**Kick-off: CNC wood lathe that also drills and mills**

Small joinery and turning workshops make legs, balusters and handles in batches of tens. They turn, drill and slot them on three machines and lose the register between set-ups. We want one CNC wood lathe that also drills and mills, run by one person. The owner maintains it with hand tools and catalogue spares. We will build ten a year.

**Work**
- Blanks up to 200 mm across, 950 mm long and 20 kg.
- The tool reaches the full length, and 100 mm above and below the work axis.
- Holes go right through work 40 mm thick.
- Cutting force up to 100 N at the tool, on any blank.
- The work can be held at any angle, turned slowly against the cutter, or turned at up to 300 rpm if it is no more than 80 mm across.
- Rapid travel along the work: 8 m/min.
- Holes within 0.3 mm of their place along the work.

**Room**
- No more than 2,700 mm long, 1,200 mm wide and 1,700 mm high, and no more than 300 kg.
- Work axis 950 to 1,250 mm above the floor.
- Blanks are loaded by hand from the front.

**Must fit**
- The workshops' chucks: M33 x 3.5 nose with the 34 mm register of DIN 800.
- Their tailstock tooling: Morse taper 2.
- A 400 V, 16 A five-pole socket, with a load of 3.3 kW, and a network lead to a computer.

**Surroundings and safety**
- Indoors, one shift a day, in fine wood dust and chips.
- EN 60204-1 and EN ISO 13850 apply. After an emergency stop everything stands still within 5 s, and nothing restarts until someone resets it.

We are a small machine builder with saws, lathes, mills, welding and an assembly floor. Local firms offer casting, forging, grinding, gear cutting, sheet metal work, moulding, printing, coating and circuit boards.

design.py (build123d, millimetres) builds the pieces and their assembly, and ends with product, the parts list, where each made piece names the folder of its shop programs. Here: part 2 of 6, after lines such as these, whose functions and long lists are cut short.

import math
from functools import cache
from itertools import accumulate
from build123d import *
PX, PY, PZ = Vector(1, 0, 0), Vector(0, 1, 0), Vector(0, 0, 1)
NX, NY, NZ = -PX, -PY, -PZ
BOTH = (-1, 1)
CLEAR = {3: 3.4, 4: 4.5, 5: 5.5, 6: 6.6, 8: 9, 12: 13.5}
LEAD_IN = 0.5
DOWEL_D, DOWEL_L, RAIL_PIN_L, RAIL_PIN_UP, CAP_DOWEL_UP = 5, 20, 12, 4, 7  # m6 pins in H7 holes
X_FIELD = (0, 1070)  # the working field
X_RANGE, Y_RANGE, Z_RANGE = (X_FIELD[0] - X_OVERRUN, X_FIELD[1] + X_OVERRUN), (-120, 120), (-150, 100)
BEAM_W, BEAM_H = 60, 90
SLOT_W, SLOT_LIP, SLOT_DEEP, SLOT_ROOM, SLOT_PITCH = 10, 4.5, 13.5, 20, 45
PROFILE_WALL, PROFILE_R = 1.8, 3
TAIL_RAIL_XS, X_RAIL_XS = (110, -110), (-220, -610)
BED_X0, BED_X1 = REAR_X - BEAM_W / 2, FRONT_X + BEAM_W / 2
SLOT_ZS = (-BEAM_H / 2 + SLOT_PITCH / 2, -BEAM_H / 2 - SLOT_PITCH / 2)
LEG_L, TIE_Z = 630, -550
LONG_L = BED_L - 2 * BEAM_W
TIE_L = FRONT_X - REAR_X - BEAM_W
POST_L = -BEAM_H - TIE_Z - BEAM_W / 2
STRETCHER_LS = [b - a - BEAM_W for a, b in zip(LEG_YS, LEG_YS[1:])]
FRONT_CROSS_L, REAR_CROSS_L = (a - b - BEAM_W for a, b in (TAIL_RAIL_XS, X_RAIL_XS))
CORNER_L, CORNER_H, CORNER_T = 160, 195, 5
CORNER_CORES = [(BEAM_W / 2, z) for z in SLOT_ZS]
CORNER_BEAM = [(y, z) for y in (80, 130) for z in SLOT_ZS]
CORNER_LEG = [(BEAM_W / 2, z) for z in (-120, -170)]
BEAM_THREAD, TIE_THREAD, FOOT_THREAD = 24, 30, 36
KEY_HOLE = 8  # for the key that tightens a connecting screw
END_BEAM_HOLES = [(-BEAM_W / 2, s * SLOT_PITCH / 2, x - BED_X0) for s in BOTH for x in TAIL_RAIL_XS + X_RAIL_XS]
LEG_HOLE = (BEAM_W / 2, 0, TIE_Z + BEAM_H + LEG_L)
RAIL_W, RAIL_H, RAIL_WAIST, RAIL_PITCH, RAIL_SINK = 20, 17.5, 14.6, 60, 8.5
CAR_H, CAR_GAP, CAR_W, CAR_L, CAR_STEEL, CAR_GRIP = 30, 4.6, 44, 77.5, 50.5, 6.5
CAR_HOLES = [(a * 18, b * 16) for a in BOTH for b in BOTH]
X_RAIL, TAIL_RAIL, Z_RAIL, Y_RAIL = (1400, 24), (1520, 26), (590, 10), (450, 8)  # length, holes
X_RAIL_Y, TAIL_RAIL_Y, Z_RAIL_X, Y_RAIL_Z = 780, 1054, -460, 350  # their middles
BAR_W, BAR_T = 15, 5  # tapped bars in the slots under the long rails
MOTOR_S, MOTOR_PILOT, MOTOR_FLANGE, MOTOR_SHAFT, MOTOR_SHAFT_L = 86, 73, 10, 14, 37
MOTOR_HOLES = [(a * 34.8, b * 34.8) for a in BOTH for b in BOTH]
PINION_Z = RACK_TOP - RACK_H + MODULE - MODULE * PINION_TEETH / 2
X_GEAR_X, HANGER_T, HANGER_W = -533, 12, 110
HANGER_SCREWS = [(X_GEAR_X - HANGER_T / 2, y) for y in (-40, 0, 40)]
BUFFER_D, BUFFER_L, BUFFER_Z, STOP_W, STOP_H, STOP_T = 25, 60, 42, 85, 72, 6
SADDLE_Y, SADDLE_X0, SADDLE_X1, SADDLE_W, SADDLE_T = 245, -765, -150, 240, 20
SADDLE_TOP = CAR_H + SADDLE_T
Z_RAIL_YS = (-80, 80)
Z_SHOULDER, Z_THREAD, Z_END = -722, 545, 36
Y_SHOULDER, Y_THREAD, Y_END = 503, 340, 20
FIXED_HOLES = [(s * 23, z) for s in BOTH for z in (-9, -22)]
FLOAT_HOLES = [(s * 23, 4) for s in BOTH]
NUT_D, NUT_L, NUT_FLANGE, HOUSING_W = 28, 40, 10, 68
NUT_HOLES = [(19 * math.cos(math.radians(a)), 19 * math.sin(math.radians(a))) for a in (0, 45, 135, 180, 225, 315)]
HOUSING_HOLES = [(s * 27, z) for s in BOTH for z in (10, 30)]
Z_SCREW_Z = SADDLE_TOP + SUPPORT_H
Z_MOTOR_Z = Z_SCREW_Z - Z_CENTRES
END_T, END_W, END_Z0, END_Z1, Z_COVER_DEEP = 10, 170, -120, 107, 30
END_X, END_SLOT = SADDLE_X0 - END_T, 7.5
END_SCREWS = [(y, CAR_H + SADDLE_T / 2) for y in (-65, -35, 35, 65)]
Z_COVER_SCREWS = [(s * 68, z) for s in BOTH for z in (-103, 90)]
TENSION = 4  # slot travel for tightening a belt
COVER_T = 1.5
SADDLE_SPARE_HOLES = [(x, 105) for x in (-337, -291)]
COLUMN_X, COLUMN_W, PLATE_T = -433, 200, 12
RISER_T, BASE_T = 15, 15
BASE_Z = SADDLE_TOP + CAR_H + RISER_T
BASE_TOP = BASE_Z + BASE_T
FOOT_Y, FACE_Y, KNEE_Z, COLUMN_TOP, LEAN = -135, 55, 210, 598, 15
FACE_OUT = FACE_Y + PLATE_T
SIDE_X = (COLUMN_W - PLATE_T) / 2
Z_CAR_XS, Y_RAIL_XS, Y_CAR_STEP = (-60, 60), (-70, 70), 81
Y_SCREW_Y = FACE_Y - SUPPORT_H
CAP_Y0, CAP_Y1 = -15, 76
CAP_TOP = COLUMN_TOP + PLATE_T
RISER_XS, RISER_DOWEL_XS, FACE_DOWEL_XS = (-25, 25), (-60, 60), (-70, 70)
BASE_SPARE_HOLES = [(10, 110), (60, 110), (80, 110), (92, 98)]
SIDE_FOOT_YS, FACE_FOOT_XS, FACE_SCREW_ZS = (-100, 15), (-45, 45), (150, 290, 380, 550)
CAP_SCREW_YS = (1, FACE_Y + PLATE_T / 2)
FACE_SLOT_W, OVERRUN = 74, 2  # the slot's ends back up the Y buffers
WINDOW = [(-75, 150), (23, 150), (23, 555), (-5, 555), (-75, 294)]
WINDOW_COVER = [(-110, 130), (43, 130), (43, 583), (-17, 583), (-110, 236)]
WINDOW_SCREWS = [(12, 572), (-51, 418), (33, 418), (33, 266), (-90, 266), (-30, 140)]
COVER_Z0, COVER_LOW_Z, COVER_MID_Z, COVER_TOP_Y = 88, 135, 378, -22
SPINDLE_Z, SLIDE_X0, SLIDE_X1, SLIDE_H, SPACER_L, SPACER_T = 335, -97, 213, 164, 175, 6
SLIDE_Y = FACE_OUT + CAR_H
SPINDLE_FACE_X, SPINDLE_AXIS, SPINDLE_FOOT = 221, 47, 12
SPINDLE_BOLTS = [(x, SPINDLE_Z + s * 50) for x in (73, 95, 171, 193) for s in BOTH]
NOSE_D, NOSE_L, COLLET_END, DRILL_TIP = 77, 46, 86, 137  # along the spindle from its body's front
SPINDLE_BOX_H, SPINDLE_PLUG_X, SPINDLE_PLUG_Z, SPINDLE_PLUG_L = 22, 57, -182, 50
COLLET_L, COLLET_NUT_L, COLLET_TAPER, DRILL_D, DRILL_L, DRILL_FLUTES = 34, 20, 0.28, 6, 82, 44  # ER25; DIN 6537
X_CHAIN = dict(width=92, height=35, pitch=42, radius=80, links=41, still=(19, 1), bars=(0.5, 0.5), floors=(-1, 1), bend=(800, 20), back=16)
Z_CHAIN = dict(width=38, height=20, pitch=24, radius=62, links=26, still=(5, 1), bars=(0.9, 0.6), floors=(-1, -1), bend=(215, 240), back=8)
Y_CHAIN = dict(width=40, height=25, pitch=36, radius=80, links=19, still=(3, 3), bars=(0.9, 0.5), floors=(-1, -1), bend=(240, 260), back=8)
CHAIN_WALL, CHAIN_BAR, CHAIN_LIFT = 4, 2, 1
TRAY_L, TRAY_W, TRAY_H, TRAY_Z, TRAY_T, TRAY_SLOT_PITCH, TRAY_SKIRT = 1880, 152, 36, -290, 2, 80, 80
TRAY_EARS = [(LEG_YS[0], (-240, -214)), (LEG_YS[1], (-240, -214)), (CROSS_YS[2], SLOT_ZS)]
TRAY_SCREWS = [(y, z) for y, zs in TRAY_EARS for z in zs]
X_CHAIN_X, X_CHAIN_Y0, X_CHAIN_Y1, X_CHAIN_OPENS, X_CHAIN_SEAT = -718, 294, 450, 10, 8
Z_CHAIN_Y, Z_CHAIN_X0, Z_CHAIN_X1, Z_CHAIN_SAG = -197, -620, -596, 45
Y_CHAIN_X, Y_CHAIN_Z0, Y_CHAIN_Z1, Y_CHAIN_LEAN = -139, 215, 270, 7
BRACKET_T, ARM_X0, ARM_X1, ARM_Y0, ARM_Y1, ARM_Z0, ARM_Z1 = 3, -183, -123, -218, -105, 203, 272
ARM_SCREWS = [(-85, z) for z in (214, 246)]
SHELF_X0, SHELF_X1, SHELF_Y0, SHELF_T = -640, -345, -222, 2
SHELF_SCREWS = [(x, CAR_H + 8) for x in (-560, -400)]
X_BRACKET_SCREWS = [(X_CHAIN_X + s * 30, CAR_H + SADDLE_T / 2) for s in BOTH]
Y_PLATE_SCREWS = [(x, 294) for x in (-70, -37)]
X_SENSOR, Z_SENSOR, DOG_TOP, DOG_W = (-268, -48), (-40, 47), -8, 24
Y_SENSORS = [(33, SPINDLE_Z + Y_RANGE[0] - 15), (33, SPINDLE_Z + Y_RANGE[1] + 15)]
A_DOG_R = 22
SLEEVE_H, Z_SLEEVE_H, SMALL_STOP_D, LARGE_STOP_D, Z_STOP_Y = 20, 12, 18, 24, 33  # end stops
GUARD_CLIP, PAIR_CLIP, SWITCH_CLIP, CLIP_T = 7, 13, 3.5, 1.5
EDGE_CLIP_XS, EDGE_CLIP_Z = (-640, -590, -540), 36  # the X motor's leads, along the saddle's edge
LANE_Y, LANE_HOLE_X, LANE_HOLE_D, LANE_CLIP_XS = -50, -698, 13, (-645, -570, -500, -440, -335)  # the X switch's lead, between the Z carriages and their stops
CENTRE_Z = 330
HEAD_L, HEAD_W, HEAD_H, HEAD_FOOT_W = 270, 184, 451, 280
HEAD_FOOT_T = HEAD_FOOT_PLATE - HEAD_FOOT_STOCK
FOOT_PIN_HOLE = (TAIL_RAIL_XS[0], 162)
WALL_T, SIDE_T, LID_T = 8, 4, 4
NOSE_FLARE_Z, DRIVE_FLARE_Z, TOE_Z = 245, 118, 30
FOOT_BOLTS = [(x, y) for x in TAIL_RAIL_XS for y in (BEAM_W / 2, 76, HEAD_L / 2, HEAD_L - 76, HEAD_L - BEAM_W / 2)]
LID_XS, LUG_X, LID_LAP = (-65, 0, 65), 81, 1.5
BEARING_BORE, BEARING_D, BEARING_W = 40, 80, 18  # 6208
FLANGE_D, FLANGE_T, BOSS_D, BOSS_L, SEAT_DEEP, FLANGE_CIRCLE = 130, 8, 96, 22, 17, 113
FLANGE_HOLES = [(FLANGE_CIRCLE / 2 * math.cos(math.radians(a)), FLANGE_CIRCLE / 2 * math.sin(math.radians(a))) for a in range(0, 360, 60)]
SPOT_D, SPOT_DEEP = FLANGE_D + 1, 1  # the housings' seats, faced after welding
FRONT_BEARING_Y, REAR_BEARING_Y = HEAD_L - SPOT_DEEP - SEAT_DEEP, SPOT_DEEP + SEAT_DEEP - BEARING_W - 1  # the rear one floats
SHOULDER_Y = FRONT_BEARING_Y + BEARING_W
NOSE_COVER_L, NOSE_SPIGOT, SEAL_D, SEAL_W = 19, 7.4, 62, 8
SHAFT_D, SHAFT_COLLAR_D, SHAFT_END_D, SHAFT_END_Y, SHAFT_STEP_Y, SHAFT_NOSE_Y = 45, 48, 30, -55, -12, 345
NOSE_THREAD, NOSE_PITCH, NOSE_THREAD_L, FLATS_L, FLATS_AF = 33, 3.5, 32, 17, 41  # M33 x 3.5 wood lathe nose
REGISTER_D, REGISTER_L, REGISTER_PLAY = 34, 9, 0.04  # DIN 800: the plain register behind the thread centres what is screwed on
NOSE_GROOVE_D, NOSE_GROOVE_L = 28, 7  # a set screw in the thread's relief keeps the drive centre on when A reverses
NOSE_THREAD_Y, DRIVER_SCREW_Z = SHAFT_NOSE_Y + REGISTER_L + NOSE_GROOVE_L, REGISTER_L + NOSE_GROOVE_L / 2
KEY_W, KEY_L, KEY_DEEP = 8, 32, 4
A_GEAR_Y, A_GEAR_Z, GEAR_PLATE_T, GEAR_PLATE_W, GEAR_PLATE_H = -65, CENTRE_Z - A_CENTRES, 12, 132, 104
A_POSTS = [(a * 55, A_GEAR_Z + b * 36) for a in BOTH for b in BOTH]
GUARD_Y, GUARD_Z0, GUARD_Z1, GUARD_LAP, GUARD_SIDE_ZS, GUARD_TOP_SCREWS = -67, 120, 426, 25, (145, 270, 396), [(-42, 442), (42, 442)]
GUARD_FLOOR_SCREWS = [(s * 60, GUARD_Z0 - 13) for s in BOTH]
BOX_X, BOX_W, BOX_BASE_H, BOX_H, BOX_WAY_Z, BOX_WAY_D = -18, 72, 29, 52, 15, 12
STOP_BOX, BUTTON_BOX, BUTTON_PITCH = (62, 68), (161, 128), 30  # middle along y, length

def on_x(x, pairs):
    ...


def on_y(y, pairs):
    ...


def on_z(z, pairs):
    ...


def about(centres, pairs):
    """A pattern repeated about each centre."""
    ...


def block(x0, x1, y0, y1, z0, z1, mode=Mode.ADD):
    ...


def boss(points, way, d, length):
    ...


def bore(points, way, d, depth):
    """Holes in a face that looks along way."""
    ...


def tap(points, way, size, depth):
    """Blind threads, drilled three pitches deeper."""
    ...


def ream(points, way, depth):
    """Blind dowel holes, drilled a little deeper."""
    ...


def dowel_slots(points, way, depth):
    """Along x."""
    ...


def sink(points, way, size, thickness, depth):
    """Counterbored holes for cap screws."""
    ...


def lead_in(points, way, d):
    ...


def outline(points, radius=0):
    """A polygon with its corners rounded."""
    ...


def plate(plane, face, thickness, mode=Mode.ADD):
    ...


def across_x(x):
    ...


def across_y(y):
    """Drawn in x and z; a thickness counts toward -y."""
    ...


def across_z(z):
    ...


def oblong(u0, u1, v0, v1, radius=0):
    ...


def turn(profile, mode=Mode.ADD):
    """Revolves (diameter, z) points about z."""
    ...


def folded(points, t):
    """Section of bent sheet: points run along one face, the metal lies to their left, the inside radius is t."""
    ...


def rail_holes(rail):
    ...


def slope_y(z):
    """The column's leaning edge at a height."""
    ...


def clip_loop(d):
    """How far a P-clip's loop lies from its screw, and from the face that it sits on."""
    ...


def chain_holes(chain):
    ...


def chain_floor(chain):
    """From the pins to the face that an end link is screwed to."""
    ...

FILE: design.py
def make_chain_link(chain):
    """Its sockets at the origin, its pins a pitch along x; it bends toward +y."""
    w, h, p = chain["width"] / 2, chain["height"], chain["pitch"]
    with BuildSketch() as web:
        add(oblong(0.2 * h, p - 0.2 * h, -h / 2, h / 2))
        with Locations((0, 0), (p, 0)):
            Circle(h / 2 + 0.3, mode=Mode.SUBTRACT)
    with BuildSketch() as ear:
        Circle(h / 2)
        add(oblong(0, p / 2, -h / 2, h / 2))
    with BuildPart() as link:
        for s in BOTH:
            plate(across_z(s * w), web.sketch, -s * CHAIN_WALL)
            plate(across_z(s * w), ear.sketch, -s * (CHAIN_WALL / 2 - 0.1))
            plate(across_z(s * (w - CHAIN_WALL + 0.1)), Location((p, 0, 0), (0, 0, 180)) * ear.sketch, s * (CHAIN_WALL / 2 - 0.2))
            boss([(p, 0, s * (w - CHAIN_WALL + 0.1))], PZ * s, 0.35 * h, CHAIN_WALL - 0.4)
            bore([(0, 0, s * w)], PZ * s, 0.35 * h + 0.2, CHAIN_WALL)
        for s, share in zip(BOTH, chain["bars"]):
            block(p * (1 - share) / 2, p * (1 + share) / 2, s * h / 2, s * (h / 2 - CHAIN_BAR), CHAIN_WALL - w, w - CHAIN_WALL)
    return link.part


def make_chain_end(chain, end):
    """An end bracket, 0 the fixed one and 1 the moving one."""
    w, h, p, count, side = chain["width"] / 2, chain["height"], chain["pitch"], chain["still"][end], chain["floors"][end]
    middle, link = (count - 0.5 if end else 0.5) * p, make_chain_link(chain)
    with BuildPart() as run:
        with Locations(*[(k * p, 0, 0) for k in range(count)]):
            add(link)
        if count > 1:
            boss([(k * p, 0, z) for k in range(1, count) for z in (0.3 - w, w - CHAIN_WALL / 2 - 0.3)], PZ, 0.35 * h + 0.4, CHAIN_WALL / 2)
        block(middle - 5, middle + 5, side * h / 2, side * chain_floor(chain), -w, w)
        bore([(middle, side * chain_floor(chain), z) for z in chain_holes(chain)], PY * side, CLEAR[4], CHAIN_LIFT + CHAIN_BAR)
        bore([(middle, -side * h / 2, z) for z in chain_holes(chain)], NY * side, 8, CHAIN_BAR)
    return run.part


def ramp(s, start, end):
    return min(max((s - start) / (end - start), 0), 1)


def x_chain_lie(s, bend, sag, travel):
    """Heading at a length s: along the tray, round the bend, and up the sagging top run. As that run gets short, it lifts the bend's lower half open."""
    share, quarter = ramp(travel, *X_FIELD), math.pi / 2 * X_CHAIN["radius"]
    upright = bend + quarter + X_CHAIN_OPENS * sag * share
    top = upright + quarter
    return 90 * (ramp(s, bend, upright) + ramp(s, upright, top)) - sag * (1 - share) * math.sin(math.pi * ramp(s, top, (X_CHAIN["links"] - 1) * X_CHAIN["pitch"]))


def z_chain_lie(s, bend, sweep, travel):
    """Along the shelf, round the bend, and in a wide sweep up to the column's arm."""
    top = bend + math.radians(180 - Z_CHAIN_SAG) * Z_CHAIN["radius"]
    return (180 - Z_CHAIN_SAG) * ramp(s, bend, top) + Z_CHAIN_SAG * ramp(s, top, top + sweep)


def y_chain_lie(s, bend, arch, travel):
    """An arch from the column's arm to the slide, toward which its first leg leans."""
    return Y_CHAIN_LEAN * (s > Y_CHAIN["still"][0] * Y_CHAIN["pitch"]) + (180 - Y_CHAIN_LEAN) * ramp(s, bend, bend + arch)


def chain_pins(chain, headings):
    steps = [Vector(math.cos(math.radians(a)), math.sin(math.radians(a))) * chain["pitch"] for a in headings]
    return list(accumulate(steps, initial=Vector()))


def chain_headings(chain, lie, reach, travel):
    """Each link's heading, with the two free sizes of its lie set so that the last pin meets its bracket."""
    headings = lambda a, b: [lie((k + 0.5) * chain["pitch"], a, b, travel) for k in range(chain["links"] - chain["still"][1])] + [180] * chain["still"][1]
    miss = lambda a, b: chain_pins(chain, headings(a, b))[-1] - Vector(reach[0] + travel, reach[1])
    a, b = chain["bend"][0] + travel / 3, chain["bend"][1]
    for _ in range(12):
        error = miss(a, b)
        da, db = miss(a + 0.1, b) - error, miss(a, b + 0.1) - error
        a, b = a - 0.1 * error.cross(db).Z / da.cross(db).Z, b - 0.1 * da.cross(error).Z / da.cross(db).Z
    return headings(a, b)

# ======================================================================== Bed and stand
def groove(grow=0):
    """A T-slot in a face on y = 0, or the wall round it."""
    w, room, deep = SLOT_W / 2, SLOT_ROOM / 2 + grow, SLOT_DEEP + grow
    mouth = [(room, 0)] if grow else [(w, 0), (w, -SLOT_LIP), (room, -SLOT_LIP)]
    half = [*mouth, (room, -8.5 - grow / 2), (5.5 + grow / 2, -deep)]
    return outline(half + [(-x, y) for x, y in half[::-1]])


@cache
def profile_section(height):
    """60 wide; 90 high with two M8 cores, or 60 high with one M12 core."""
    cores, core_d, boss_d = ((-SLOT_PITCH / 2, SLOT_PITCH / 2), 6.8, 13) if height == BEAM_H else ((0,), 10.3, 18.5)
    slots = [Location((0, s * height / 2, 0), (0, 0, 90 - s * 90)) for s in BOTH] + [Location((s * BEAM_W / 2, y, 0), (0, 0, -s * 90)) for s in BOTH for y in cores]
    with BuildSketch() as hollows:
        Rectangle(BEAM_W - 2 * PROFILE_WALL, height - 2 * PROFILE_WALL)
        add([place * groove(PROFILE_WALL) for place in slots], mode=Mode.SUBTRACT)
        with Locations(*[(0, y) for y in cores]):
            Circle(boss_d / 2, mode=Mode.SUBTRACT)
            Rectangle(BEAM_W, 2.2, mode=Mode.SUBTRACT)
        for s in BOTH:
            add(oblong(-1.1, 1.1, s * cores[-1], s * height / 2), mode=Mode.SUBTRACT)
    with BuildSketch() as section:
        RectangleRounded(BEAM_W, height, PROFILE_R)
        add(hollows.sketch, mode=Mode.SUBTRACT)
        add([place * groove() for place in slots], mode=Mode.SUBTRACT)
        with Locations(*[(0, y) for y in cores]):
            Circle(core_d / 2, mode=Mode.SUBTRACT)
    return section.sketch.face()


def tap_beam_ends(length):
    for z, way in ((0, NZ), (length, PZ)):
        bore([(0, s * SLOT_PITCH / 2, z) for s in BOTH], way, 8, BEAM_THREAD)


def make_long_beam():
    with BuildPart() as beam:
        plate(Plane.XY, profile_section(BEAM_H), LONG_L)
        tap_beam_ends(LONG_L)
    return beam.part


def make_end_beam():
    with BuildPart() as beam:
        plate(Plane.XY, profile_section(BEAM_H), BED_X1 - BED_X0)
        tap_beam_ends(BED_X1 - BED_X0)
        bore(END_BEAM_HOLES, NX, KEY_HOLE, BEAM_W)
    return beam.part


def sawn(height, length):
    with BuildPart() as member:
        plate(Plane.XY, profile_section(height), length)
    return member.part


def make_front_cross_member():
    return sawn(BEAM_H, FRONT_CROSS_L)


def make_rear_cross_member():
    return sawn(BEAM_H, REAR_CROSS_L)


def make_near_stretcher():
    return sawn(BEAM_W, STRETCHER_LS[0])


def make_far_stretcher():
    return sawn(BEAM_W, STRETCHER_LS[1])


def make_middle_post():
    return sawn(BEAM_W, POST_L)


def make_leg():
    with BuildPart() as leg:
        plate(Plane.XY, profile_section(BEAM_W), LEG_L)
        bore([(0, 0, 0)], NZ, 12, FOOT_THREAD)
        bore([LEG_HOLE], PX, KEY_HOLE, BEAM_W)
    return leg.part


def make_tie():
    with BuildPart() as tie:
        plate(Plane.XY, profile_section(BEAM_W), TIE_L)
        bore([(0, 0, 0)], NZ, 12, TIE_THREAD)
        bore([(0, 0, TIE_L)], PZ, 12, TIE_THREAD)
    return tie.part


def make_corner_plate():
    with BuildPart() as corner:
        plate(Plane.XY, outline([(0, 0), (CORNER_L, 0), (CORNER_L, -BEAM_H), (BEAM_W, -CORNER_H), (0, -CORNER_H)], 5), CORNER_T)
        bore(on_z(CORNER_T, CORNER_CORES + CORNER_BEAM + CORNER_LEG), PZ, CLEAR[8], CORNER_T)
    return corner.part


def nut_bar(rail):
    with BuildPart() as bar:
        block(-rail[0] / 2, rail[0] / 2, -BAR_W / 2, BAR_W / 2, -BAR_T, 0)
        bore([(x, 0, 0) for x in rail_holes(rail)], PZ, 5, BAR_T)
    return bar.part


def make_x_nut_bar():
    return nut_bar(X_RAIL)


def make_tail_nut_bar():
    return nut_bar(TAIL_RAIL)


def make_cable_tray():
    """x from the legs' outer faces, z from its underside."""
    with BuildPart() as tray:
        bend = 2 * TRAY_T
        plate(across_y(TRAY_L), folded([(-TRAY_W, TRAY_H), (-TRAY_W, 0), (0, 0), (0, TRAY_H)], TRAY_T), TRAY_L - bend - TRAY_T)
        plate(across_x(bend - TRAY_W), folded([(TRAY_T, -TRAY_SKIRT), (TRAY_T, 0), (BEAM_W / 4, 0)], TRAY_T), TRAY_W - 2 * bend)
        for y, zs in TRAY_EARS:
            block(-TRAY_T, 0, y - 20, y + 20, TRAY_H, max(zs) - TRAY_Z + 12)
        bore(on_x(0, [(y, z - TRAY_Z) for y, z in TRAY_SCREWS]), PX, CLEAR[8], TRAY_T)
        with BuildSketch():
            with Locations(*[(-TRAY_W / 2, 35 + TRAY_SLOT_PITCH * k) for k in range(TRAY_L // TRAY_SLOT_PITCH)]):
                SlotOverall(96, 22)
        extrude(amount=TRAY_T, mode=Mode.SUBTRACT)
        bore([(X_CHAIN_X - BED_X0 + x, X_CHAIN_Y0 + X_CHAIN["pitch"] / 2, 0) for x in chain_holes(X_CHAIN)], NZ, CLEAR[4], TRAY_T)
    return tray.part


def make_buffer_bracket():
    """It stands on a beam's top slot, at y = 0, and faces +y."""
    with BuildPart() as bracket:
        plate(across_x(-STOP_W / 2), folded([(-BEAM_W / 2 + 12, 0), (BEAM_W / 2, 0), (BEAM_W / 2, STOP_H)], STOP_T), STOP_W)
        bore([(s * 26, 0, 0) for s in BOTH], NZ, CLEAR[8], STOP_T)
        bore([(0, BEAM_W / 2, BUFFER_Z)], PY, CLEAR[8], STOP_T)
    return bracket.part


def make_switch_dog():
    with BuildPart() as dog:
        rise = DOG_TOP - SLOT_ZS[0]
        plate(across_y(DOG_W / 2), folded([(0, -14), (0, rise), (-26, rise)], 2), DOG_W)
        bore([(0, 0, 0)], PX, CLEAR[8], 2)
    return dog.part


# ======================================================================== Saddle
X_CAR_PLACES = [(x, y) for x in X_RAIL_XS for y in Z_RAIL_YS]
X_CAR_HOLES = about(X_CAR_PLACES, [(b, a) for a, b in CAR_HOLES])
Z_RAIL_HOLES = [(Z_RAIL_X + x, y) for x in rail_holes(Z_RAIL) for y in Z_RAIL_YS]
Z_SUPPORT_HOLES = [(Z_SHOULDER + z, y) for y, z in FIXED_HOLES] + [(Z_SHOULDER + Z_THREAD + z, y) for y, z in FLOAT_HOLES]
Z_DOGS = [(COLUMN_X + Z_SENSOR[0] + travel, Z_SENSOR[1]) for travel in Z_RANGE]
Z_STOPS = [(COLUMN_X + travel + a * (NUT_L + SMALL_STOP_D) / 2, b * Z_STOP_Y) for a, travel in zip(BOTH, Z_RANGE) for b in BOTH]
Z_RAIL_PINS = [(Z_RAIL_X + x, Z_RAIL_YS[0] + (RAIL_W + DOWEL_D) / 2) for x in rail_holes(Z_RAIL)[::Z_RAIL[1] - 1]]  # the master rail lies against them
LANE_SCREWS = [(x, LANE_Y + clip_loop(SWITCH_CLIP)[0]) for x in LANE_CLIP_XS]
EDGE_SCREWS = [(x, EDGE_CLIP_Z) for x in EDGE_CLIP_XS]


def make_saddle():
    with BuildPart() as saddle:
        block(SADDLE_X0, SADDLE_X1, -SADDLE_W / 2, SADDLE_W / 2, CAR_H, SADDLE_TOP)
        sink(on_z(SADDLE_TOP, X_CAR_HOLES), PZ, 5, SADDLE_T, SADDLE_T - CAR_GRIP)
        sink(on_z(SADDLE_TOP, HANGER_SCREWS + SADDLE_SPARE_HOLES), PZ, 6, SADDLE_T, 7)
        tap(on_z(SADDLE_TOP, Z_RAIL_HOLES + LANE_SCREWS), PZ, 5, 13)
        bore(on_z(SADDLE_TOP, Z_SUPPORT_HOLES + Z_DOGS), PZ, 6, SADDLE_T)
        bore(on_z(SADDLE_TOP, [X_SENSOR]), PZ, 8, SADDLE_T)
        bore(on_z(SADDLE_TOP, Z_STOPS), PZ, 10, SADDLE_T)
        ream(on_z(SADDLE_TOP, Z_RAIL_PINS), PZ, RAIL_PIN_L - RAIL_PIN_UP)
        bore([(LANE_HOLE_X, LANE_Y, SADDLE_TOP)], PZ, LANE_HOLE_D, SADDLE_T)
        tap(on_x(SADDLE_X0, END_SCREWS), NX, 6, 12)
        tap(on_y(-SADDLE_W / 2, SHELF_SCREWS), NY, 5, 12)
        tap(on_y(SADDLE_W / 2, X_BRACKET_SCREWS), PY, 5, 12)
        tap(on_y(SADDLE_W / 2, EDGE_SCREWS), PY, 5, 11)
    return saddle.part


def make_gearbox_hanger():
    with BuildPart() as hanger:
        low = PINION_Z - HANGER_W / 2
        plate(across_x(X_GEAR_X), oblong(-HANGER_W / 2, HANGER_W / 2, low, CAR_H), -HANGER_T)
        fillet(hanger.edges().filter_by(Axis.X).group_by(Axis.Z)[0], 10)
        bore([(X_GEAR_X, 0, PINION_Z)], PX, MOTOR_PILOT, HANGER_T)
        lead_in([(X_GEAR_X, 0, PINION_Z)], PX, MOTOR_PILOT)
        bore(on_x(X_GEAR_X, about([(0, PINION_Z)], MOTOR_HOLES)), PX, 6, HANGER_T)
        tap(on_z(CAR_H, HANGER_SCREWS), PZ, 6, 14)
    return hanger.part


def make_saddle_end_plate():
    with BuildPart() as end:
        plate(across_x(END_X), oblong(-END_W / 2, END_W / 2, END_Z0, END_Z1, 3), END_T)
        bore([(END_X, 0, Z_SCREW_Z)], NX, 26, END_T)
        bore(on_x(END_X, END_SCREWS), NX, CLEAR[6], END_T)
        bore(on_x(END_X, Z_COVER_SCREWS), NX, 5, END_T)
        with BuildSketch(across_x(END_X)):  # the motor slides to tighten the belt
            with Locations((0, Z_MOTOR_Z)):
                SlotCenterToCenter(TENSION, MOTOR_PILOT + 0.5, rotation=90)
                with Locations(*MOTOR_HOLES):
                    SlotCenterToCenter(TENSION, END_SLOT, rotation=90)
        extrude(amount=END_T, mode=Mode.SUBTRACT)
    return end.part


def make_z_belt_cover():
    with BuildPart() as cover:
        x, bend = END_X - Z_COVER_DEEP - COVER_T, 2 * COVER_T
        plate(across_z(END_Z0 + bend), folded([(END_X, END_W / 2), (x, END_W / 2), (x, -END_W / 2), (END_X, -END_W / 2)], COVER_T), END_Z1 - END_Z0 - 2 * bend)
        plate(across_y(END_W / 2 - bend), folded([(END_X, END_Z1), (x, END_Z1), (x, END_Z0), (END_X, END_Z0)], COVER_T), END_W - 2 * bend)
        bore(on_x(x, Z_COVER_SCREWS), NX, CLEAR[5], COVER_T)
    return cover.part


def nut_housing(y0, y1, seat, way):
    with BuildPart() as housing:
        block(-HOUSING_W / 2, HOUSING_W / 2, y0, y1, 0, NUT_L)
        bore([(0, 0, 0)], NZ, NUT_D, NUT_L)
        lead_in([(0, 0, 0)], NZ, NUT_D)
        tap(on_z(0, NUT_HOLES), NZ, 5, 12)
        tap(on_y(seat, HOUSING_HOLES), way, 6, 14)
    return housing.part


def make_z_nut_housing():
    return nut_housing(-20, BASE_Z - Z_SCREW_Z, BASE_Z - Z_SCREW_Z, PY)


def make_y_nut_housing():
    return nut_housing(Y_SCREW_Y - SLIDE_Y, 20, Y_SCREW_Y - SLIDE_Y, NY)


def make_x_chain_bracket():
    with BuildPart() as bracket:
        end, low = X_CHAIN_Y1 + X_CHAIN["pitch"] - 5 - SADDLE_Y, X_CHAIN_SEAT - BRACKET_T
        plate(across_x(X_CHAIN_X - X_CHAIN["width"] / 2), folded([(SADDLE_W / 2, SADDLE_TOP), (SADDLE_W / 2, low), (end, low)], BRACKET_T), X_CHAIN["width"])
        bore(on_y(SADDLE_W / 2, X_BRACKET_SCREWS), NY, CLEAR[5], BRACKET_T)
        plate(across_z(low), oblong(X_CHAIN_X - 37, X_CHAIN_X + 37, SADDLE_W / 2 + 16, end - 50, 6), BRACKET_T, Mode.SUBTRACT)  # way for the cables
        bore([(X_CHAIN_X + x, X_CHAIN_Y1 + X_CHAIN["pitch"] / 2 - SADDLE_Y, low) for x in chain_holes(X_CHAIN)], NZ, CLEAR[4], BRACKET_T)
    return bracket.part


def make_chain_shelf():
    with BuildPart() as shelf:
        plate(across_x(SHELF_X0), folded([(-SADDLE_W / 2, CAR_H), (-SADDLE_W / 2, SADDLE_TOP), (SHELF_Y0, SADDLE_TOP)], SHELF_T), SHELF_X1 - SHELF_X0)
        bore(on_y(-SADDLE_W / 2, SHELF_SCREWS), PY, CLEAR[5], SHELF_T)
        bore([(Z_CHAIN_X0 + Z_CHAIN["pitch"] / 2, Z_CHAIN_Y + y, SADDLE_TOP) for y in chain_holes(Z_CHAIN)], PZ, CLEAR[4], SHELF_T)
    return shelf.part


# ======================================================================== Column and slide
RISER_HOLES = about([(x, 0) for x in Z_CAR_XS], CAR_HOLES)
BASE_SCREWS = [(x, y) for x in RISER_XS for y in Z_RAIL_YS] + [(z - NUT_L / 2, y) for y, z in HOUSING_HOLES]
SIDE_FEET = [(s * SIDE_X, y) for s in BOTH for y in SIDE_FOOT_YS]
FACE_FEET = [(x, FACE_Y + PLATE_T / 2) for x in FACE_FOOT_XS]
RISER_DOWELS = [(x, y) for y in Z_RAIL_YS for x in RISER_DOWEL_XS]
FACE_DOWELS = [(x, FACE_Y + PLATE_T / 2) for x in FACE_DOWEL_XS]  # in the face's lower and upper edge
BASE_DOWELS, CAP_DOWELS, CAP_DOWEL_DEEP = on_z(BASE_TOP, RISER_DOWELS + FACE_DOWELS), on_z(COLUMN_TOP, FACE_DOWELS), CAP_DOWEL_UP + 1
Y_RAIL_PINS = [(Y_RAIL_XS[1] - (RAIL_W + DOWEL_D) / 2, Y_RAIL_Z + z) for z in rail_holes(Y_RAIL)[::Y_RAIL[1] - 1]]  # the master rail lies against them
FACE_SCREWS = [(s * SIDE_X, z) for s in BOTH for z in FACE_SCREW_ZS]
CAP_SCREWS = [(s * SIDE_X, y) for s in BOTH for y in CAP_SCREW_YS]
Y_RAIL_HOLES = [(x, Y_RAIL_Z + z) for x in Y_RAIL_XS for z in rail_holes(Y_RAIL)]
Y_SUPPORT_HOLES = [(x, Y_SHOULDER - z) for x, z in FIXED_HOLES] + [(x, Y_SHOULDER - Y_THREAD - z) for x, z in FLOAT_HOLES]
Y_CAR_PLACES = [(x, SPINDLE_Z + s * Y_CAR_STEP / 2) for x in Y_RAIL_XS for s in BOTH]
Y_CAR_HOLES = about(Y_CAR_PLACES, [(b, a) for a, b in CAR_HOLES])
Y_HOUSING_SCREWS = [(x, SPINDLE_Z + NUT_L / 2 - z) for x, z in HOUSING_HOLES]
Y_STOPS = [(0, SPINDLE_Z + travel + s * (NUT_L + LARGE_STOP_D) / 2) for s, travel in zip(BOTH, Y_RANGE)]
LEANING = Vector(0, -math.cos(math.radians(LEAN)), math.sin(math.radians(LEAN)))
COVER_FIXINGS = [(Vector(0, FOOT_Y, COVER_LOW_Z), NY), (Vector(0, slope_y(COVER_MID_Z), COVER_MID_Z), LEANING), (Vector(0, COVER_TOP_Y, COLUMN_TOP), PZ)]


def make_riser():
    with BuildPart() as riser:
        block(-COLUMN_W / 2, COLUMN_W / 2, -CAR_W / 2, CAR_W / 2, 0, RISER_T)
        sink(on_z(RISER_T, RISER_HOLES), PZ, 5, RISER_T, RISER_T - CAR_GRIP)
        bore([(x, 0, RISER_T) for x in RISER_XS], PZ, 6, RISER_T)
        ream([(x, 0, RISER_T) for x in RISER_DOWEL_XS], PZ, DOWEL_L / 2)
    return riser.part


def make_column_base():
    with BuildPart() as base:
        block(-COLUMN_W / 2, COLUMN_W / 2, FOOT_Y, SADDLE_W / 2, BASE_Z, BASE_TOP)
        sink(on_z(BASE_TOP, BASE_SCREWS), PZ, 6, BASE_T, 7)
        sink(on_z(BASE_Z, SIDE_FEET + FACE_FEET), NZ, 5, BASE_T, 7)
        bore(on_z(BASE_TOP, [Z_SENSOR]), PZ, 8, BASE_T)
        bore(BASE_DOWELS[::2], PZ, DOWEL_D, BASE_T)
        dowel_slots(BASE_DOWELS[1::2], PZ, BASE_T)
        bore(on_z(BASE_TOP, BASE_SPARE_HOLES), PZ, CLEAR[4], BASE_T)
    return base.part


def make_column_side():
    with BuildPart() as side:
        plate(across_x(-PLATE_T / 2), outline([(FOOT_Y, BASE_TOP), (FACE_Y, BASE_TOP), (FACE_Y, COLUMN_TOP), (slope_y(COLUMN_TOP), COLUMN_TOP), (FOOT_Y, KNEE_Z)]), PLATE_T)
        fillet([side.edges().filter_by(Axis.X).sort_by_distance((0, slope_y(z), z))[0] for z in (KNEE_Z, COLUMN_TOP)], 3)
        plate(across_x(-PLATE_T / 2), outline(WINDOW, 8), PLATE_T, Mode.SUBTRACT)
        bore(on_x(PLATE_T / 2, WINDOW_SCREWS + ARM_SCREWS), PX, 5, PLATE_T)
        bore(on_x(PLATE_T / 2, Y_SENSORS), PX, 8, PLATE_T)
        tap([(0, y, BASE_TOP) for y in SIDE_FOOT_YS], NZ, 5, 14)
        tap([(0, FACE_Y, z) for z in FACE_SCREW_ZS], PY, 5, 12)
        tap([(0, CAP_SCREW_YS[0], COLUMN_TOP)], PZ, 6, 15)
        for point, way in COVER_FIXINGS:
            tap([point], way, 4, 9)
    return side.part


def make_column_face():
    with BuildPart() as face:
        block(-COLUMN_W / 2, COLUMN_W / 2, FACE_Y, FACE_OUT, BASE_TOP, COLUMN_TOP)
        ends = [SPINDLE_Z + travel + s * (NUT_L / 2 + OVERRUN) for s, travel in zip(BOTH, Y_RANGE)]
        plate(across_y(FACE_OUT), oblong(-FACE_SLOT_W / 2, FACE_SLOT_W / 2, *ends, 6), PLATE_T, Mode.SUBTRACT)  # way for the nut housing
        sink(on_y(FACE_OUT, FACE_SCREWS), PY, 5, PLATE_T, 5.5)
        bore(on_y(FACE_OUT, Y_RAIL_HOLES), PY, 5, PLATE_T)
        bore(on_y(FACE_OUT, Y_SUPPORT_HOLES), PY, 6, PLATE_T)
        bore(on_y(FACE_OUT, Y_STOPS), PY, 8, PLATE_T)
        tap(on_z(BASE_TOP, FACE_FEET), NZ, 5, 14)
        tap([(s * SIDE_X, CAP_SCREW_YS[1], COLUMN_TOP) for s in BOTH], PZ, 6, 15)
        bore(on_z(BASE_TOP, FACE_DOWELS), NZ, DOWEL_D, DOWEL_L / 2 + 1)
        bore(on_z(COLUMN_TOP, FACE_DOWELS), PZ, DOWEL_D, DOWEL_L - CAP_DOWEL_UP + 1)
        ream(on_y(FACE_OUT, Y_RAIL_PINS), PY, RAIL_PIN_L - RAIL_PIN_UP)
    return face.part


def make_column_cap():
    with BuildPart() as cap:
        plate(across_z(COLUMN_TOP), oblong(-COLUMN_W / 2, COLUMN_W / 2, CAP_Y0, CAP_Y1, 2), PLATE_T)
        bore([(0, Y_SCREW_Y, CAP_TOP)], PZ, MOTOR_PILOT, PLATE_T)
        lead_in([(0, Y_SCREW_Y, CAP_TOP)], PZ, MOTOR_PILOT)
        bore(on_z(CAP_TOP, CAP_SCREWS), PZ, CLEAR[6], PLATE_T)
        sink(on_z(COLUMN_TOP, about([(0, Y_SCREW_Y)], MOTOR_HOLES)), NZ, 6, PLATE_T, 6.5)
        ream(CAP_DOWELS[:1], NZ, CAP_DOWEL_DEEP)
        dowel_slots(CAP_DOWELS[1:], NZ, CAP_DOWEL_DEEP)
    return cap.part


def make_column_cover():
    with BuildPart() as cover:
        ridge = slope_y(COLUMN_TOP)
        plate(across_x(-COLUMN_W / 2), folded([(FOOT_Y, COVER_Z0), (FOOT_Y, KNEE_Z), (ridge, COLUMN_TOP), (CAP_Y0 - 1, COLUMN_TOP)], COVER_T), COLUMN_W)
        for point, way in COVER_FIXINGS:
            bore([point + PX * (s * SIDE_X) + way * COVER_T for s in BOTH], way, CLEAR[4], COVER_T)
    return cover.part


def make_window_cover():
    with BuildPart() as cover:
        plate(Plane.YZ, outline(WINDOW_COVER, 3), COVER_T)
        bore(on_x(0, WINDOW_SCREWS), NX, CLEAR[5], COVER_T)
    return cover.part


def make_chain_arm():
    """It takes the top of the Z chain and the foot of the Y chain."""
    with BuildPart() as arm:
        t, wall = BRACKET_T, -COLUMN_W / 2
        plate(across_x(ARM_X0), folded([(ARM_Y1, ARM_Z0), (ARM_Y1, ARM_Z1), (ARM_Y0, ARM_Z1)], t), ARM_X1 - ARM_X0)
        plate(across_z(ARM_Z0), folded([(ARM_X0, ARM_Y1 - t), (wall, ARM_Y1 - t), (wall, ARM_Y1 + 29)], t), 54)
        bore(on_x(wall, ARM_SCREWS), PX, CLEAR[5], t)
        bore([(Z_CHAIN_X1 + Z_CHAIN["pitch"] / 2 - COLUMN_X, Z_CHAIN_Y + y, ARM_Z1) for y in chain_holes(Z_CHAIN)], PZ, CLEAR[4], t)
        with BuildSketch(across_z(ARM_Z1)):  # for a cable tie
            with Locations(*[(ARM_X1 - 13, Z_CHAIN_Y + y) for y in chain_holes(Z_CHAIN)]):
                SlotOverall(11, 4.5, rotation=90)
        extrude(amount=-t, mode=Mode.SUBTRACT)
        bore([(Y_CHAIN_X + x, ARM_Y1, Y_CHAIN_Z0 + Y_CHAIN["pitch"] / 2) for x in chain_holes(Y_CHAIN)], PY, CLEAR[4], t)
    return arm.part


def make_slide():
    with BuildPart() as slide:
        front = SLIDE_Y + PLATE_T
        block(SLIDE_X0, SLIDE_X1, SLIDE_Y, front, SPINDLE_Z - SLIDE_H / 2, SPINDLE_Z + SLIDE_H / 2)
        sink(on_y(front, Y_CAR_HOLES), PY, 5, PLATE_T, PLATE_T - CAR_GRIP)
        sink(on_y(front, Y_HOUSING_SCREWS), PY, 6, PLATE_T, 6.5)
        bore(on_y(front, SPINDLE_BOLTS), PY, 6, PLATE_T)
        bore(on_y(front, Y_PLATE_SCREWS), PY, 5, PLATE_T)
    return slide.part


def make_spindle_spacer():
    with BuildPart() as spacer:
        plate(across_y(SPACER_T), oblong(SLIDE_X1 - SPACER_L, SLIDE_X1, SPINDLE_Z - SLIDE_H / 2, SPINDLE_Z + SLIDE_H / 2, 2), SPACER_T)
        bore(on_y(SPACER_T, SPINDLE_BOLTS), PY, CLEAR[6], SPACER_T)
    return spacer.part


def make_y_chain_plate():
    with BuildPart() as holder:
        plate(across_y(BRACKET_T), oblong(Y_CHAIN_X - 28, Y_PLATE_SCREWS[1][0] + 12, Y_CHAIN_Z1 - 12, Y_CHAIN_Z1 + 55, 3), BRACKET_T)
        bore(on_y(BRACKET_T, Y_PLATE_SCREWS), PY, CLEAR[5], BRACKET_T)
        bore([(Y_CHAIN_X + x, BRACKET_T, Y_CHAIN_Z1 + Y_CHAIN["pitch"] / 2) for x in chain_holes(Y_CHAIN)], PY, CLEAR[4], BRACKET_T)
    return holder.part


def spindle_core(play):
    e = play / 2
    return [(0, NOSE_L - 4), (35 + play, NOSE_L - 4), (35 + play, e - 20), (48 + play, e - 20), (48 + play, -150 - e), (20 + play, -150 - e), (20 + play, -180 - e), (0, -180 - e)]


def make_spindle():
    """Square air-cooled spindle: its body's front on z = 0, its foot toward -x."""
    with BuildPart() as spindle:
        foot = -SPINDLE_AXIS
        plate(Plane.XY, oblong(foot, 46, -41, 41, 3), -186)
        block(foot, foot + SPINDLE_FOOT, -60, 60, -183, -10)
        for s in BOTH:
            for x in (-17, 13):  # flutes of the extrusion
                block(x - 1, x + 1, s * 40, s * 41, -186, 0, Mode.SUBTRACT)
        bore(on_z(0, [(a * 37, b * 32) for a in BOTH for b in BOTH]), PZ, 11, 186)  # cooling air
        plate(across_x(46), oblong(-26, 26, SPINDLE_PLUG_Z + 2, -92, 4), SPINDLE_BOX_H)  # terminal box
        boss([(SPINDLE_PLUG_X, 0, SPINDLE_PLUG_Z + 2)], NZ, 17, 10)  # its socket
        with BuildSketch(Plane((SPINDLE_PLUG_X, 26, -135), PZ, PY)):  # the blanked spare entry
            RegularPolygon(8.5, 6, major_radius=False)
        extrude(amount=5)
        boss([(SPINDLE_PLUG_X, 26, -135)], PY, 14, 11)
        bore([(foot + SPINDLE_FOOT, z - SPINDLE_Z, x - SPINDLE_FACE_X) for x, z in SPINDLE_BOLTS], PX, CLEAR[6], SPINDLE_FOOT)
        turn(spindle_core(0.1), Mode.SUBTRACT)
    return spindle.part


def make_spindle_plug():
    """Its ring nut's face on z = 0, its lead toward +z."""
    with BuildPart() as plug:
        turn([(17, 0), (21, 0), (21, 14), (18, 14), (18, SPINDLE_PLUG_L - 12), (20, SPINDLE_PLUG_L - 12), (20, SPINDLE_PLUG_L - 3), (14, SPINDLE_PLUG_L),
              (8, SPINDLE_PLUG_L), (8, 20), (0, 20), (0, 8), (17, 8)])
    return plug.part

def make_spindle_nose():
    with BuildPart() as nose:
        turn([(35.1, 0), (NOSE_D + 3, 0), (NOSE_D + 3, 5), (NOSE_D, 6), (NOSE_D, NOSE_L - 1.5), (NOSE_D - 3, NOSE_L), (56, NOSE_L), (54, NOSE_L - 4), (35.1, NOSE_L - 4)])
        with PolarLocations(32.5, 6):
            with Locations((0, 0, NOSE_L)):
                Cylinder(2.8, 3, mode=Mode.SUBTRACT)
    return nose.part


def make_spindle_fan_cover():
    with BuildPart() as cover:
        plate(across_z(-186), oblong(-44, 45, -40, 40, 6), -32)
        bore([(0, 0, -186)], PZ, 72, 29)
        for x in range(-24, 25, 8):
            block(x - 2, x + 2, -22, 22, -218, -214, Mode.SUBTRACT)
    return cover.part


def collet_cone(z):
    return 25 - COLLET_TAPER * (76 - z), z


def make_spindle_shaft():
    with BuildPart() as shaft:
        turn(spindle_core(0))
        turn([(0, NOSE_L - 4), (30, NOSE_L - 4), (30, 62), (32, 62), (32, 76), collet_cone(76), collet_cone(48), (0, 48)])  # ER25 seat
    return shaft.part


def make_collet():
    with BuildPart() as collet:
        back = COLLET_END - 1 - COLLET_L
        turn([(DRILL_D - 0.02, back), collet_cone(back), collet_cone(76), (25, 80), (18, COLLET_END - 1), (DRILL_D - 0.02, COLLET_END - 1)])
        for angle in (0, 60, 120):  # slit from the front only
            with Locations(Location((0, 0, 71), (0, 0, angle))):
                Box(30, 0.6, 30, mode=Mode.SUBTRACT)
    return collet.part


def make_collet_nut():
    with BuildPart() as nut:
        back = COLLET_END - COLLET_NUT_L
        turn([(32, back), (40, back), (42, back + 1), (42, COLLET_END - 4), (36, COLLET_END), (18, COLLET_END), (18, COLLET_END - 1), (25, 80), (32, 80)])
        with PolarLocations(21, 6):
            with Locations((0, 0, COLLET_END - 6)):
                Box(5, 5, 14, mode=Mode.SUBTRACT)
    return nut.part


def make_twist_drill():
    with BuildSketch() as web:
        Circle(DRILL_D / 2)
        with PolarLocations(DRILL_D * 0.45, 2):
            Circle(DRILL_D * 0.33, mode=Mode.SUBTRACT)
    with BuildPart() as drill:
        start, lips = DRILL_TIP - DRILL_FLUTES, DRILL_TIP - 1.5
        boss([(0, 0, start)], NZ, DRILL_D, DRILL_L - DRILL_FLUTES)
        add(Solid.extrude_linear_with_rotation(across_z(start) * web.sketch.face(), (0, 0, start), (0, 0, lips - start), 450))
        with Locations((0, 0, lips)):
            Cone(0.6, 0.1, 1.5, align=(Align.CENTER, Align.CENTER, Align.MIN))
    return drill.part


# ======================================================================== Headstock
LID_SCREWS = [(x, y) for x in LID_XS for y in (WALL_T / 2, HEAD_L - WALL_T / 2)] + [(s * LUG_X, HEAD_L / 2) for s in BOTH]


def box_holes(box):
    return [(s * 20, s * (box[1] / 2 - 16)) for s in BOTH]


def make_headstock_foot():
    with BuildPart() as foot:
        plate(Plane.XY, oblong(-HEAD_FOOT_W / 2, HEAD_FOOT_W / 2, 0, HEAD_L, 3), HEAD_FOOT_T)
        plate(Plane.XY, oblong(-72, 72, 25, HEAD_L - 25, 15), HEAD_FOOT_T, Mode.SUBTRACT)
        bore(on_z(0, FOOT_BOLTS), NZ, 10, HEAD_FOOT_T)
        bore(on_z(0, [FOOT_PIN_HOLE]), NZ, 5, HEAD_FOOT_T)
    return foot.part


def headstock_wall(flare):
    """A wall's outline with its two ribs, its bearing bore and its lid screws; its outer face on y = 0."""
    half = [(HEAD_FOOT_W / 2 - 3, HEAD_FOOT_T), (HEAD_FOOT_W / 2 - 3, TOE_Z), (HEAD_W / 2, flare), (HEAD_W / 2, HEAD_H)]
    plate(across_y(WALL_T), outline(half + [(-x, z) for x, z in half[::-1]]), WALL_T)
    bore([(0, 0, CENTRE_Z)], NY, BOSS_D, WALL_T)
    bore([(0, 0, CENTRE_Z)], NY, SPOT_D, SPOT_DEEP)
    lead_in([(0, SPOT_DEEP, CENTRE_Z)], NY, BOSS_D)
    bore(on_y(0, about([(0, CENTRE_Z)], FLANGE_HOLES)), NY, 6, WALL_T)
    tap([(x, WALL_T / 2, HEAD_H) for x in LID_XS], PZ, 5, 11)


def make_nose_wall():
    with BuildPart() as wall:
        headstock_wall(NOSE_FLARE_Z)
        bore(on_y(0, A_POSTS), NY, CLEAR[8], WALL_T)  # for the boring fixture
    return wall.part


def make_drive_wall():
    with BuildPart() as wall:
        headstock_wall(DRIVE_FLARE_Z)
        bore(on_y(0, A_POSTS), NY, 8, WALL_T)
        bore([(0, 0, A_GEAR_Z + A_DOG_R)], NY, 8, WALL_T)
        bore(on_y(0, GUARD_TOP_SCREWS + GUARD_FLOOR_SCREWS), NY, 5, WALL_T)
        for s in BOTH:
            tap([(s * HEAD_W / 2, WALL_T / 2, z) for z in GUARD_SIDE_ZS], PX * s, 5, 12)
    return wall.part


def make_headstock_side():
    with BuildPart() as side:
        block(-SIDE_T / 2, SIDE_T / 2, WALL_T, HEAD_L - WALL_T, HEAD_FOOT_T, HEAD_H)
    return side.part


def make_lid_lug():
    with BuildPart() as lug:
        block(LUG_X - 9, HEAD_W / 2 - SIDE_T, -15, 15, -WALL_T, 0)
        bore([(LUG_X, 0, 0)], PZ, 5, WALL_T)
    return lug.part


def make_headstock_lid():
    with BuildPart() as lid:
        plate(Plane.XY, oblong(-HEAD_W / 2, HEAD_W / 2, -LID_LAP, HEAD_L + LID_LAP, 1.5), LID_T)
        bore(on_z(0, LID_SCREWS), NZ, CLEAR[5], LID_T)
        for box in (STOP_BOX, BUTTON_BOX):
            bore(on_z(0, about([(BOX_X, box[0])], box_holes(box))), NZ, 4, LID_T)
    return lid.part


def make_belt_guard():
    with BuildPart() as guard:
        half, bend = HEAD_W / 2 + COVER_T, 2 * COVER_T
        plate(across_z(GUARD_Z0), folded([(-half, GUARD_LAP), (-half, GUARD_Y), (half, GUARD_Y), (half, GUARD_LAP)], COVER_T), GUARD_Z1 - bend - GUARD_Z0)
        fillet(guard.edges().filter_by(Axis.X).group_by(Axis.Y)[-1], 6)
        plate(across_x(bend - half), folded([(-COVER_T, HEAD_H - 1), (-COVER_T, GUARD_Z1), (GUARD_Y, GUARD_Z1), (GUARD_Y, GUARD_Z0)], COVER_T), 2 * (half - bend))
        plate(across_y(GUARD_Y), oblong(-MOTOR_S / 2 - 2, MOTOR_S / 2 + 2, GUARD_Z0 - 10, A_GEAR_Z + MOTOR_S / 2 + TENSION, 4), -COVER_T, Mode.SUBTRACT)
        bore(on_y(0, GUARD_TOP_SCREWS), PY, CLEAR[5], COVER_T)
        for s in BOTH:
            bore([(s * half, WALL_T / 2, z) for z in GUARD_SIDE_ZS], PX * s, 6, COVER_T)
    return guard.part


def make_guard_floor():
    """It keeps fingers from the belt."""
    with BuildPart() as floor:
        plate(across_x(-HEAD_W / 2), folded([(0, GUARD_Z0 - 24), (0, GUARD_Z0 - 0.5), (GUARD_Y + COVER_T, GUARD_Z0 - 0.5)], COVER_T), HEAD_W)
        bore(on_y(0, GUARD_FLOOR_SCREWS), PY, CLEAR[5], COVER_T)
    return floor.part


HOUSING_OUT = [(BOSS_D - 0.02 - 2 * LEAD_IN, -BOSS_L), (BOSS_D - 0.02, LEAD_IN - BOSS_L), (BOSS_D - 0.02, 0), (FLANGE_D, 0), (FLANGE_D, FLANGE_T)]
HOUSING_IN = [(BEARING_D + 2 * LEAD_IN, FLANGE_T), (BEARING_D, FLANGE_T - LEAD_IN), (BEARING_D, -SEAT_DEEP), (BEARING_D - 8, -SEAT_DEEP), (BEARING_D - 8, -BOSS_L)]


def make_bearing_housing():
    with BuildPart() as housing:
        turn(HOUSING_OUT + HOUSING_IN)
        bore(on_z(FLANGE_T, FLANGE_HOLES), PZ, CLEAR[6], FLANGE_T)
    return housing.part


COVER_OUT = [(BEARING_D - 0.1 - 2 * LEAD_IN, 0), (BEARING_D - 0.1, LEAD_IN), (BEARING_D - 0.1, NOSE_SPIGOT), (FLANGE_D, NOSE_SPIGOT), (FLANGE_D, NOSE_COVER_L - 1), (FLANGE_D - 2, NOSE_COVER_L)]
COVER_SEAL = [(SEAL_D + 2 * LEAD_IN, NOSE_COVER_L), (SEAL_D, NOSE_COVER_L - LEAD_IN), (SEAL_D, NOSE_COVER_L - SEAL_W), (SHAFT_COLLAR_D + 4, NOSE_COVER_L - SEAL_W)]
COVER_RELIEF = [(SHAFT_COLLAR_D + 4, 4), (BEARING_D - 8, 4), (BEARING_D - 8, 0)]


def make_nose_cover():
    """It clamps the front bearing's outer ring and holds the lip seal."""
    with BuildPart() as cover:
        turn(COVER_OUT + COVER_SEAL + COVER_RELIEF)
        sink(on_z(NOSE_COVER_L, FLANGE_HOLES), PZ, 6, NOSE_COVER_L - NOSE_SPIGOT, 6.5)
    return cover.part


def make_lip_seal():
    with BuildPart() as seal:
        turn([(SEAL_D, 0), (SEAL_D, SEAL_W), (SHAFT_D + 2, SEAL_W), (SHAFT_D, 3), (SHAFT_D + 3, 1.5), (SHAFT_D + 4, SEAL_W - 2), (SEAL_D - 3, SEAL_W - 2), (SEAL_D - 3, 0)])
    return seal.part


def race(play):
    return [(54 + play, 0), (54 + play, 4 - play / 2), (66 + play, 4 - play / 2), (66 + play, BEARING_W - 4 + play / 2), (54 + play, BEARING_W - 4 + play / 2), (54 + play, BEARING_W)]


def make_bearing_outer():
    with BuildPart() as ring:
        turn([(BEARING_D, BEARING_W), (BEARING_D, 0), *race(0.06)])
    return ring.part


def make_bearing_inner():
    with BuildPart() as ring:
        turn([(BEARING_BORE, BEARING_W), (BEARING_BORE, 0), *race(0)])
    return ring.part


SHAFT_SEAT_END = REAR_BEARING_Y + BEARING_W + 2
SHAFT_TAIL = [(SHAFT_END_D - 2, SHAFT_END_Y), (SHAFT_END_D, SHAFT_END_Y + 1), (SHAFT_END_D, SHAFT_STEP_Y), (BEARING_BORE - 2, SHAFT_STEP_Y), (BEARING_BORE, SHAFT_STEP_Y + 1),
              (BEARING_BORE, SHAFT_SEAT_END), (BEARING_BORE - 0.6, SHAFT_SEAT_END + 2), (BEARING_BORE - 0.6, FRONT_BEARING_Y - 4), (BEARING_BORE, FRONT_BEARING_Y - 2),
              (BEARING_BORE, SHOULDER_Y), (SHAFT_COLLAR_D, SHOULDER_Y)]
SHAFT_NOSE = [(SHAFT_COLLAR_D, SHOULDER_Y + 6), (SHAFT_D, SHOULDER_Y + 6), (SHAFT_D, SHAFT_NOSE_Y - 1), (SHAFT_D - 2, SHAFT_NOSE_Y), (REGISTER_D - REGISTER_PLAY, SHAFT_NOSE_Y),
              (REGISTER_D - REGISTER_PLAY, SHAFT_NOSE_Y + REGISTER_L - LEAD_IN), (NOSE_THREAD, SHAFT_NOSE_Y + REGISTER_L)]
SHAFT_RELIEF = [(NOSE_GROOVE_D, SHAFT_NOSE_Y + REGISTER_L), (NOSE_GROOVE_D, NOSE_THREAD_Y), (NOSE_THREAD, NOSE_THREAD_Y)]
SHAFT_TIP = [(NOSE_THREAD, SHAFT_NOSE_Y + NOSE_THREAD_L - 2.5), (NOSE_GROOVE_D, SHAFT_NOSE_Y + NOSE_THREAD_L)]
KEY_Y = SHAFT_END_Y + KEY_L / 2 + 1.5


def make_headstock_shaft():
    with BuildPart() as shaft:
        turn([(0, SHAFT_END_Y), *SHAFT_TAIL, *SHAFT_NOSE, *SHAFT_RELIEF, *SHAFT_TIP, (0, SHAFT_NOSE_Y + NOSE_THREAD_L)])
        with BuildSketch(across_x(SHAFT_END_D / 2 - KEY_DEEP)):
            with Locations((0, KEY_Y)):
                SlotOverall(KEY_L, KEY_W, rotation=90)
        extrude(amount=KEY_W, mode=Mode.SUBTRACT)
        for s in BOTH:  # spanner flats
            block(s * FLATS_AF / 2, s * SHAFT_D, -SHAFT_D, SHAFT_D, SHAFT_NOSE_Y - FLATS_L, SHAFT_NOSE_Y, Mode.SUBTRACT)
    return shaft.part


def make_shaft_key():
    with BuildPart() as key:
        with BuildSketch(across_x(SHAFT_END_D / 2 - KEY_DEEP)):
            with Locations((0, KEY_Y)):
                SlotOverall(KEY_L, KEY_W, rotation=90)
        extrude(amount=7)
    return key.part


SLEEVE_D, SLEEVE_BORE, SLEEVE_L = 48.3, 40.3, FRONT_BEARING_Y - REAR_BEARING_Y - BEARING_W


def make_bearing_sleeve():
    with BuildPart() as sleeve:
        turn([(SLEEVE_BORE, 0), (SLEEVE_D, 0), (SLEEVE_D, SLEEVE_L), (SLEEVE_BORE, SLEEVE_L)])
    return sleeve.part


def make_shaft_nut():
    """Its narrow face, toward +z, bears on the inner ring alone."""
    with BuildPart() as nut:
        turn([(BEARING_BORE, 0), (58, 0), (58, 6.5), (50, 9), (BEARING_BORE, 9)])
        with PolarLocations(29, 4):
            Box(5, 6, 20, mode=Mode.SUBTRACT)
    return nut.part
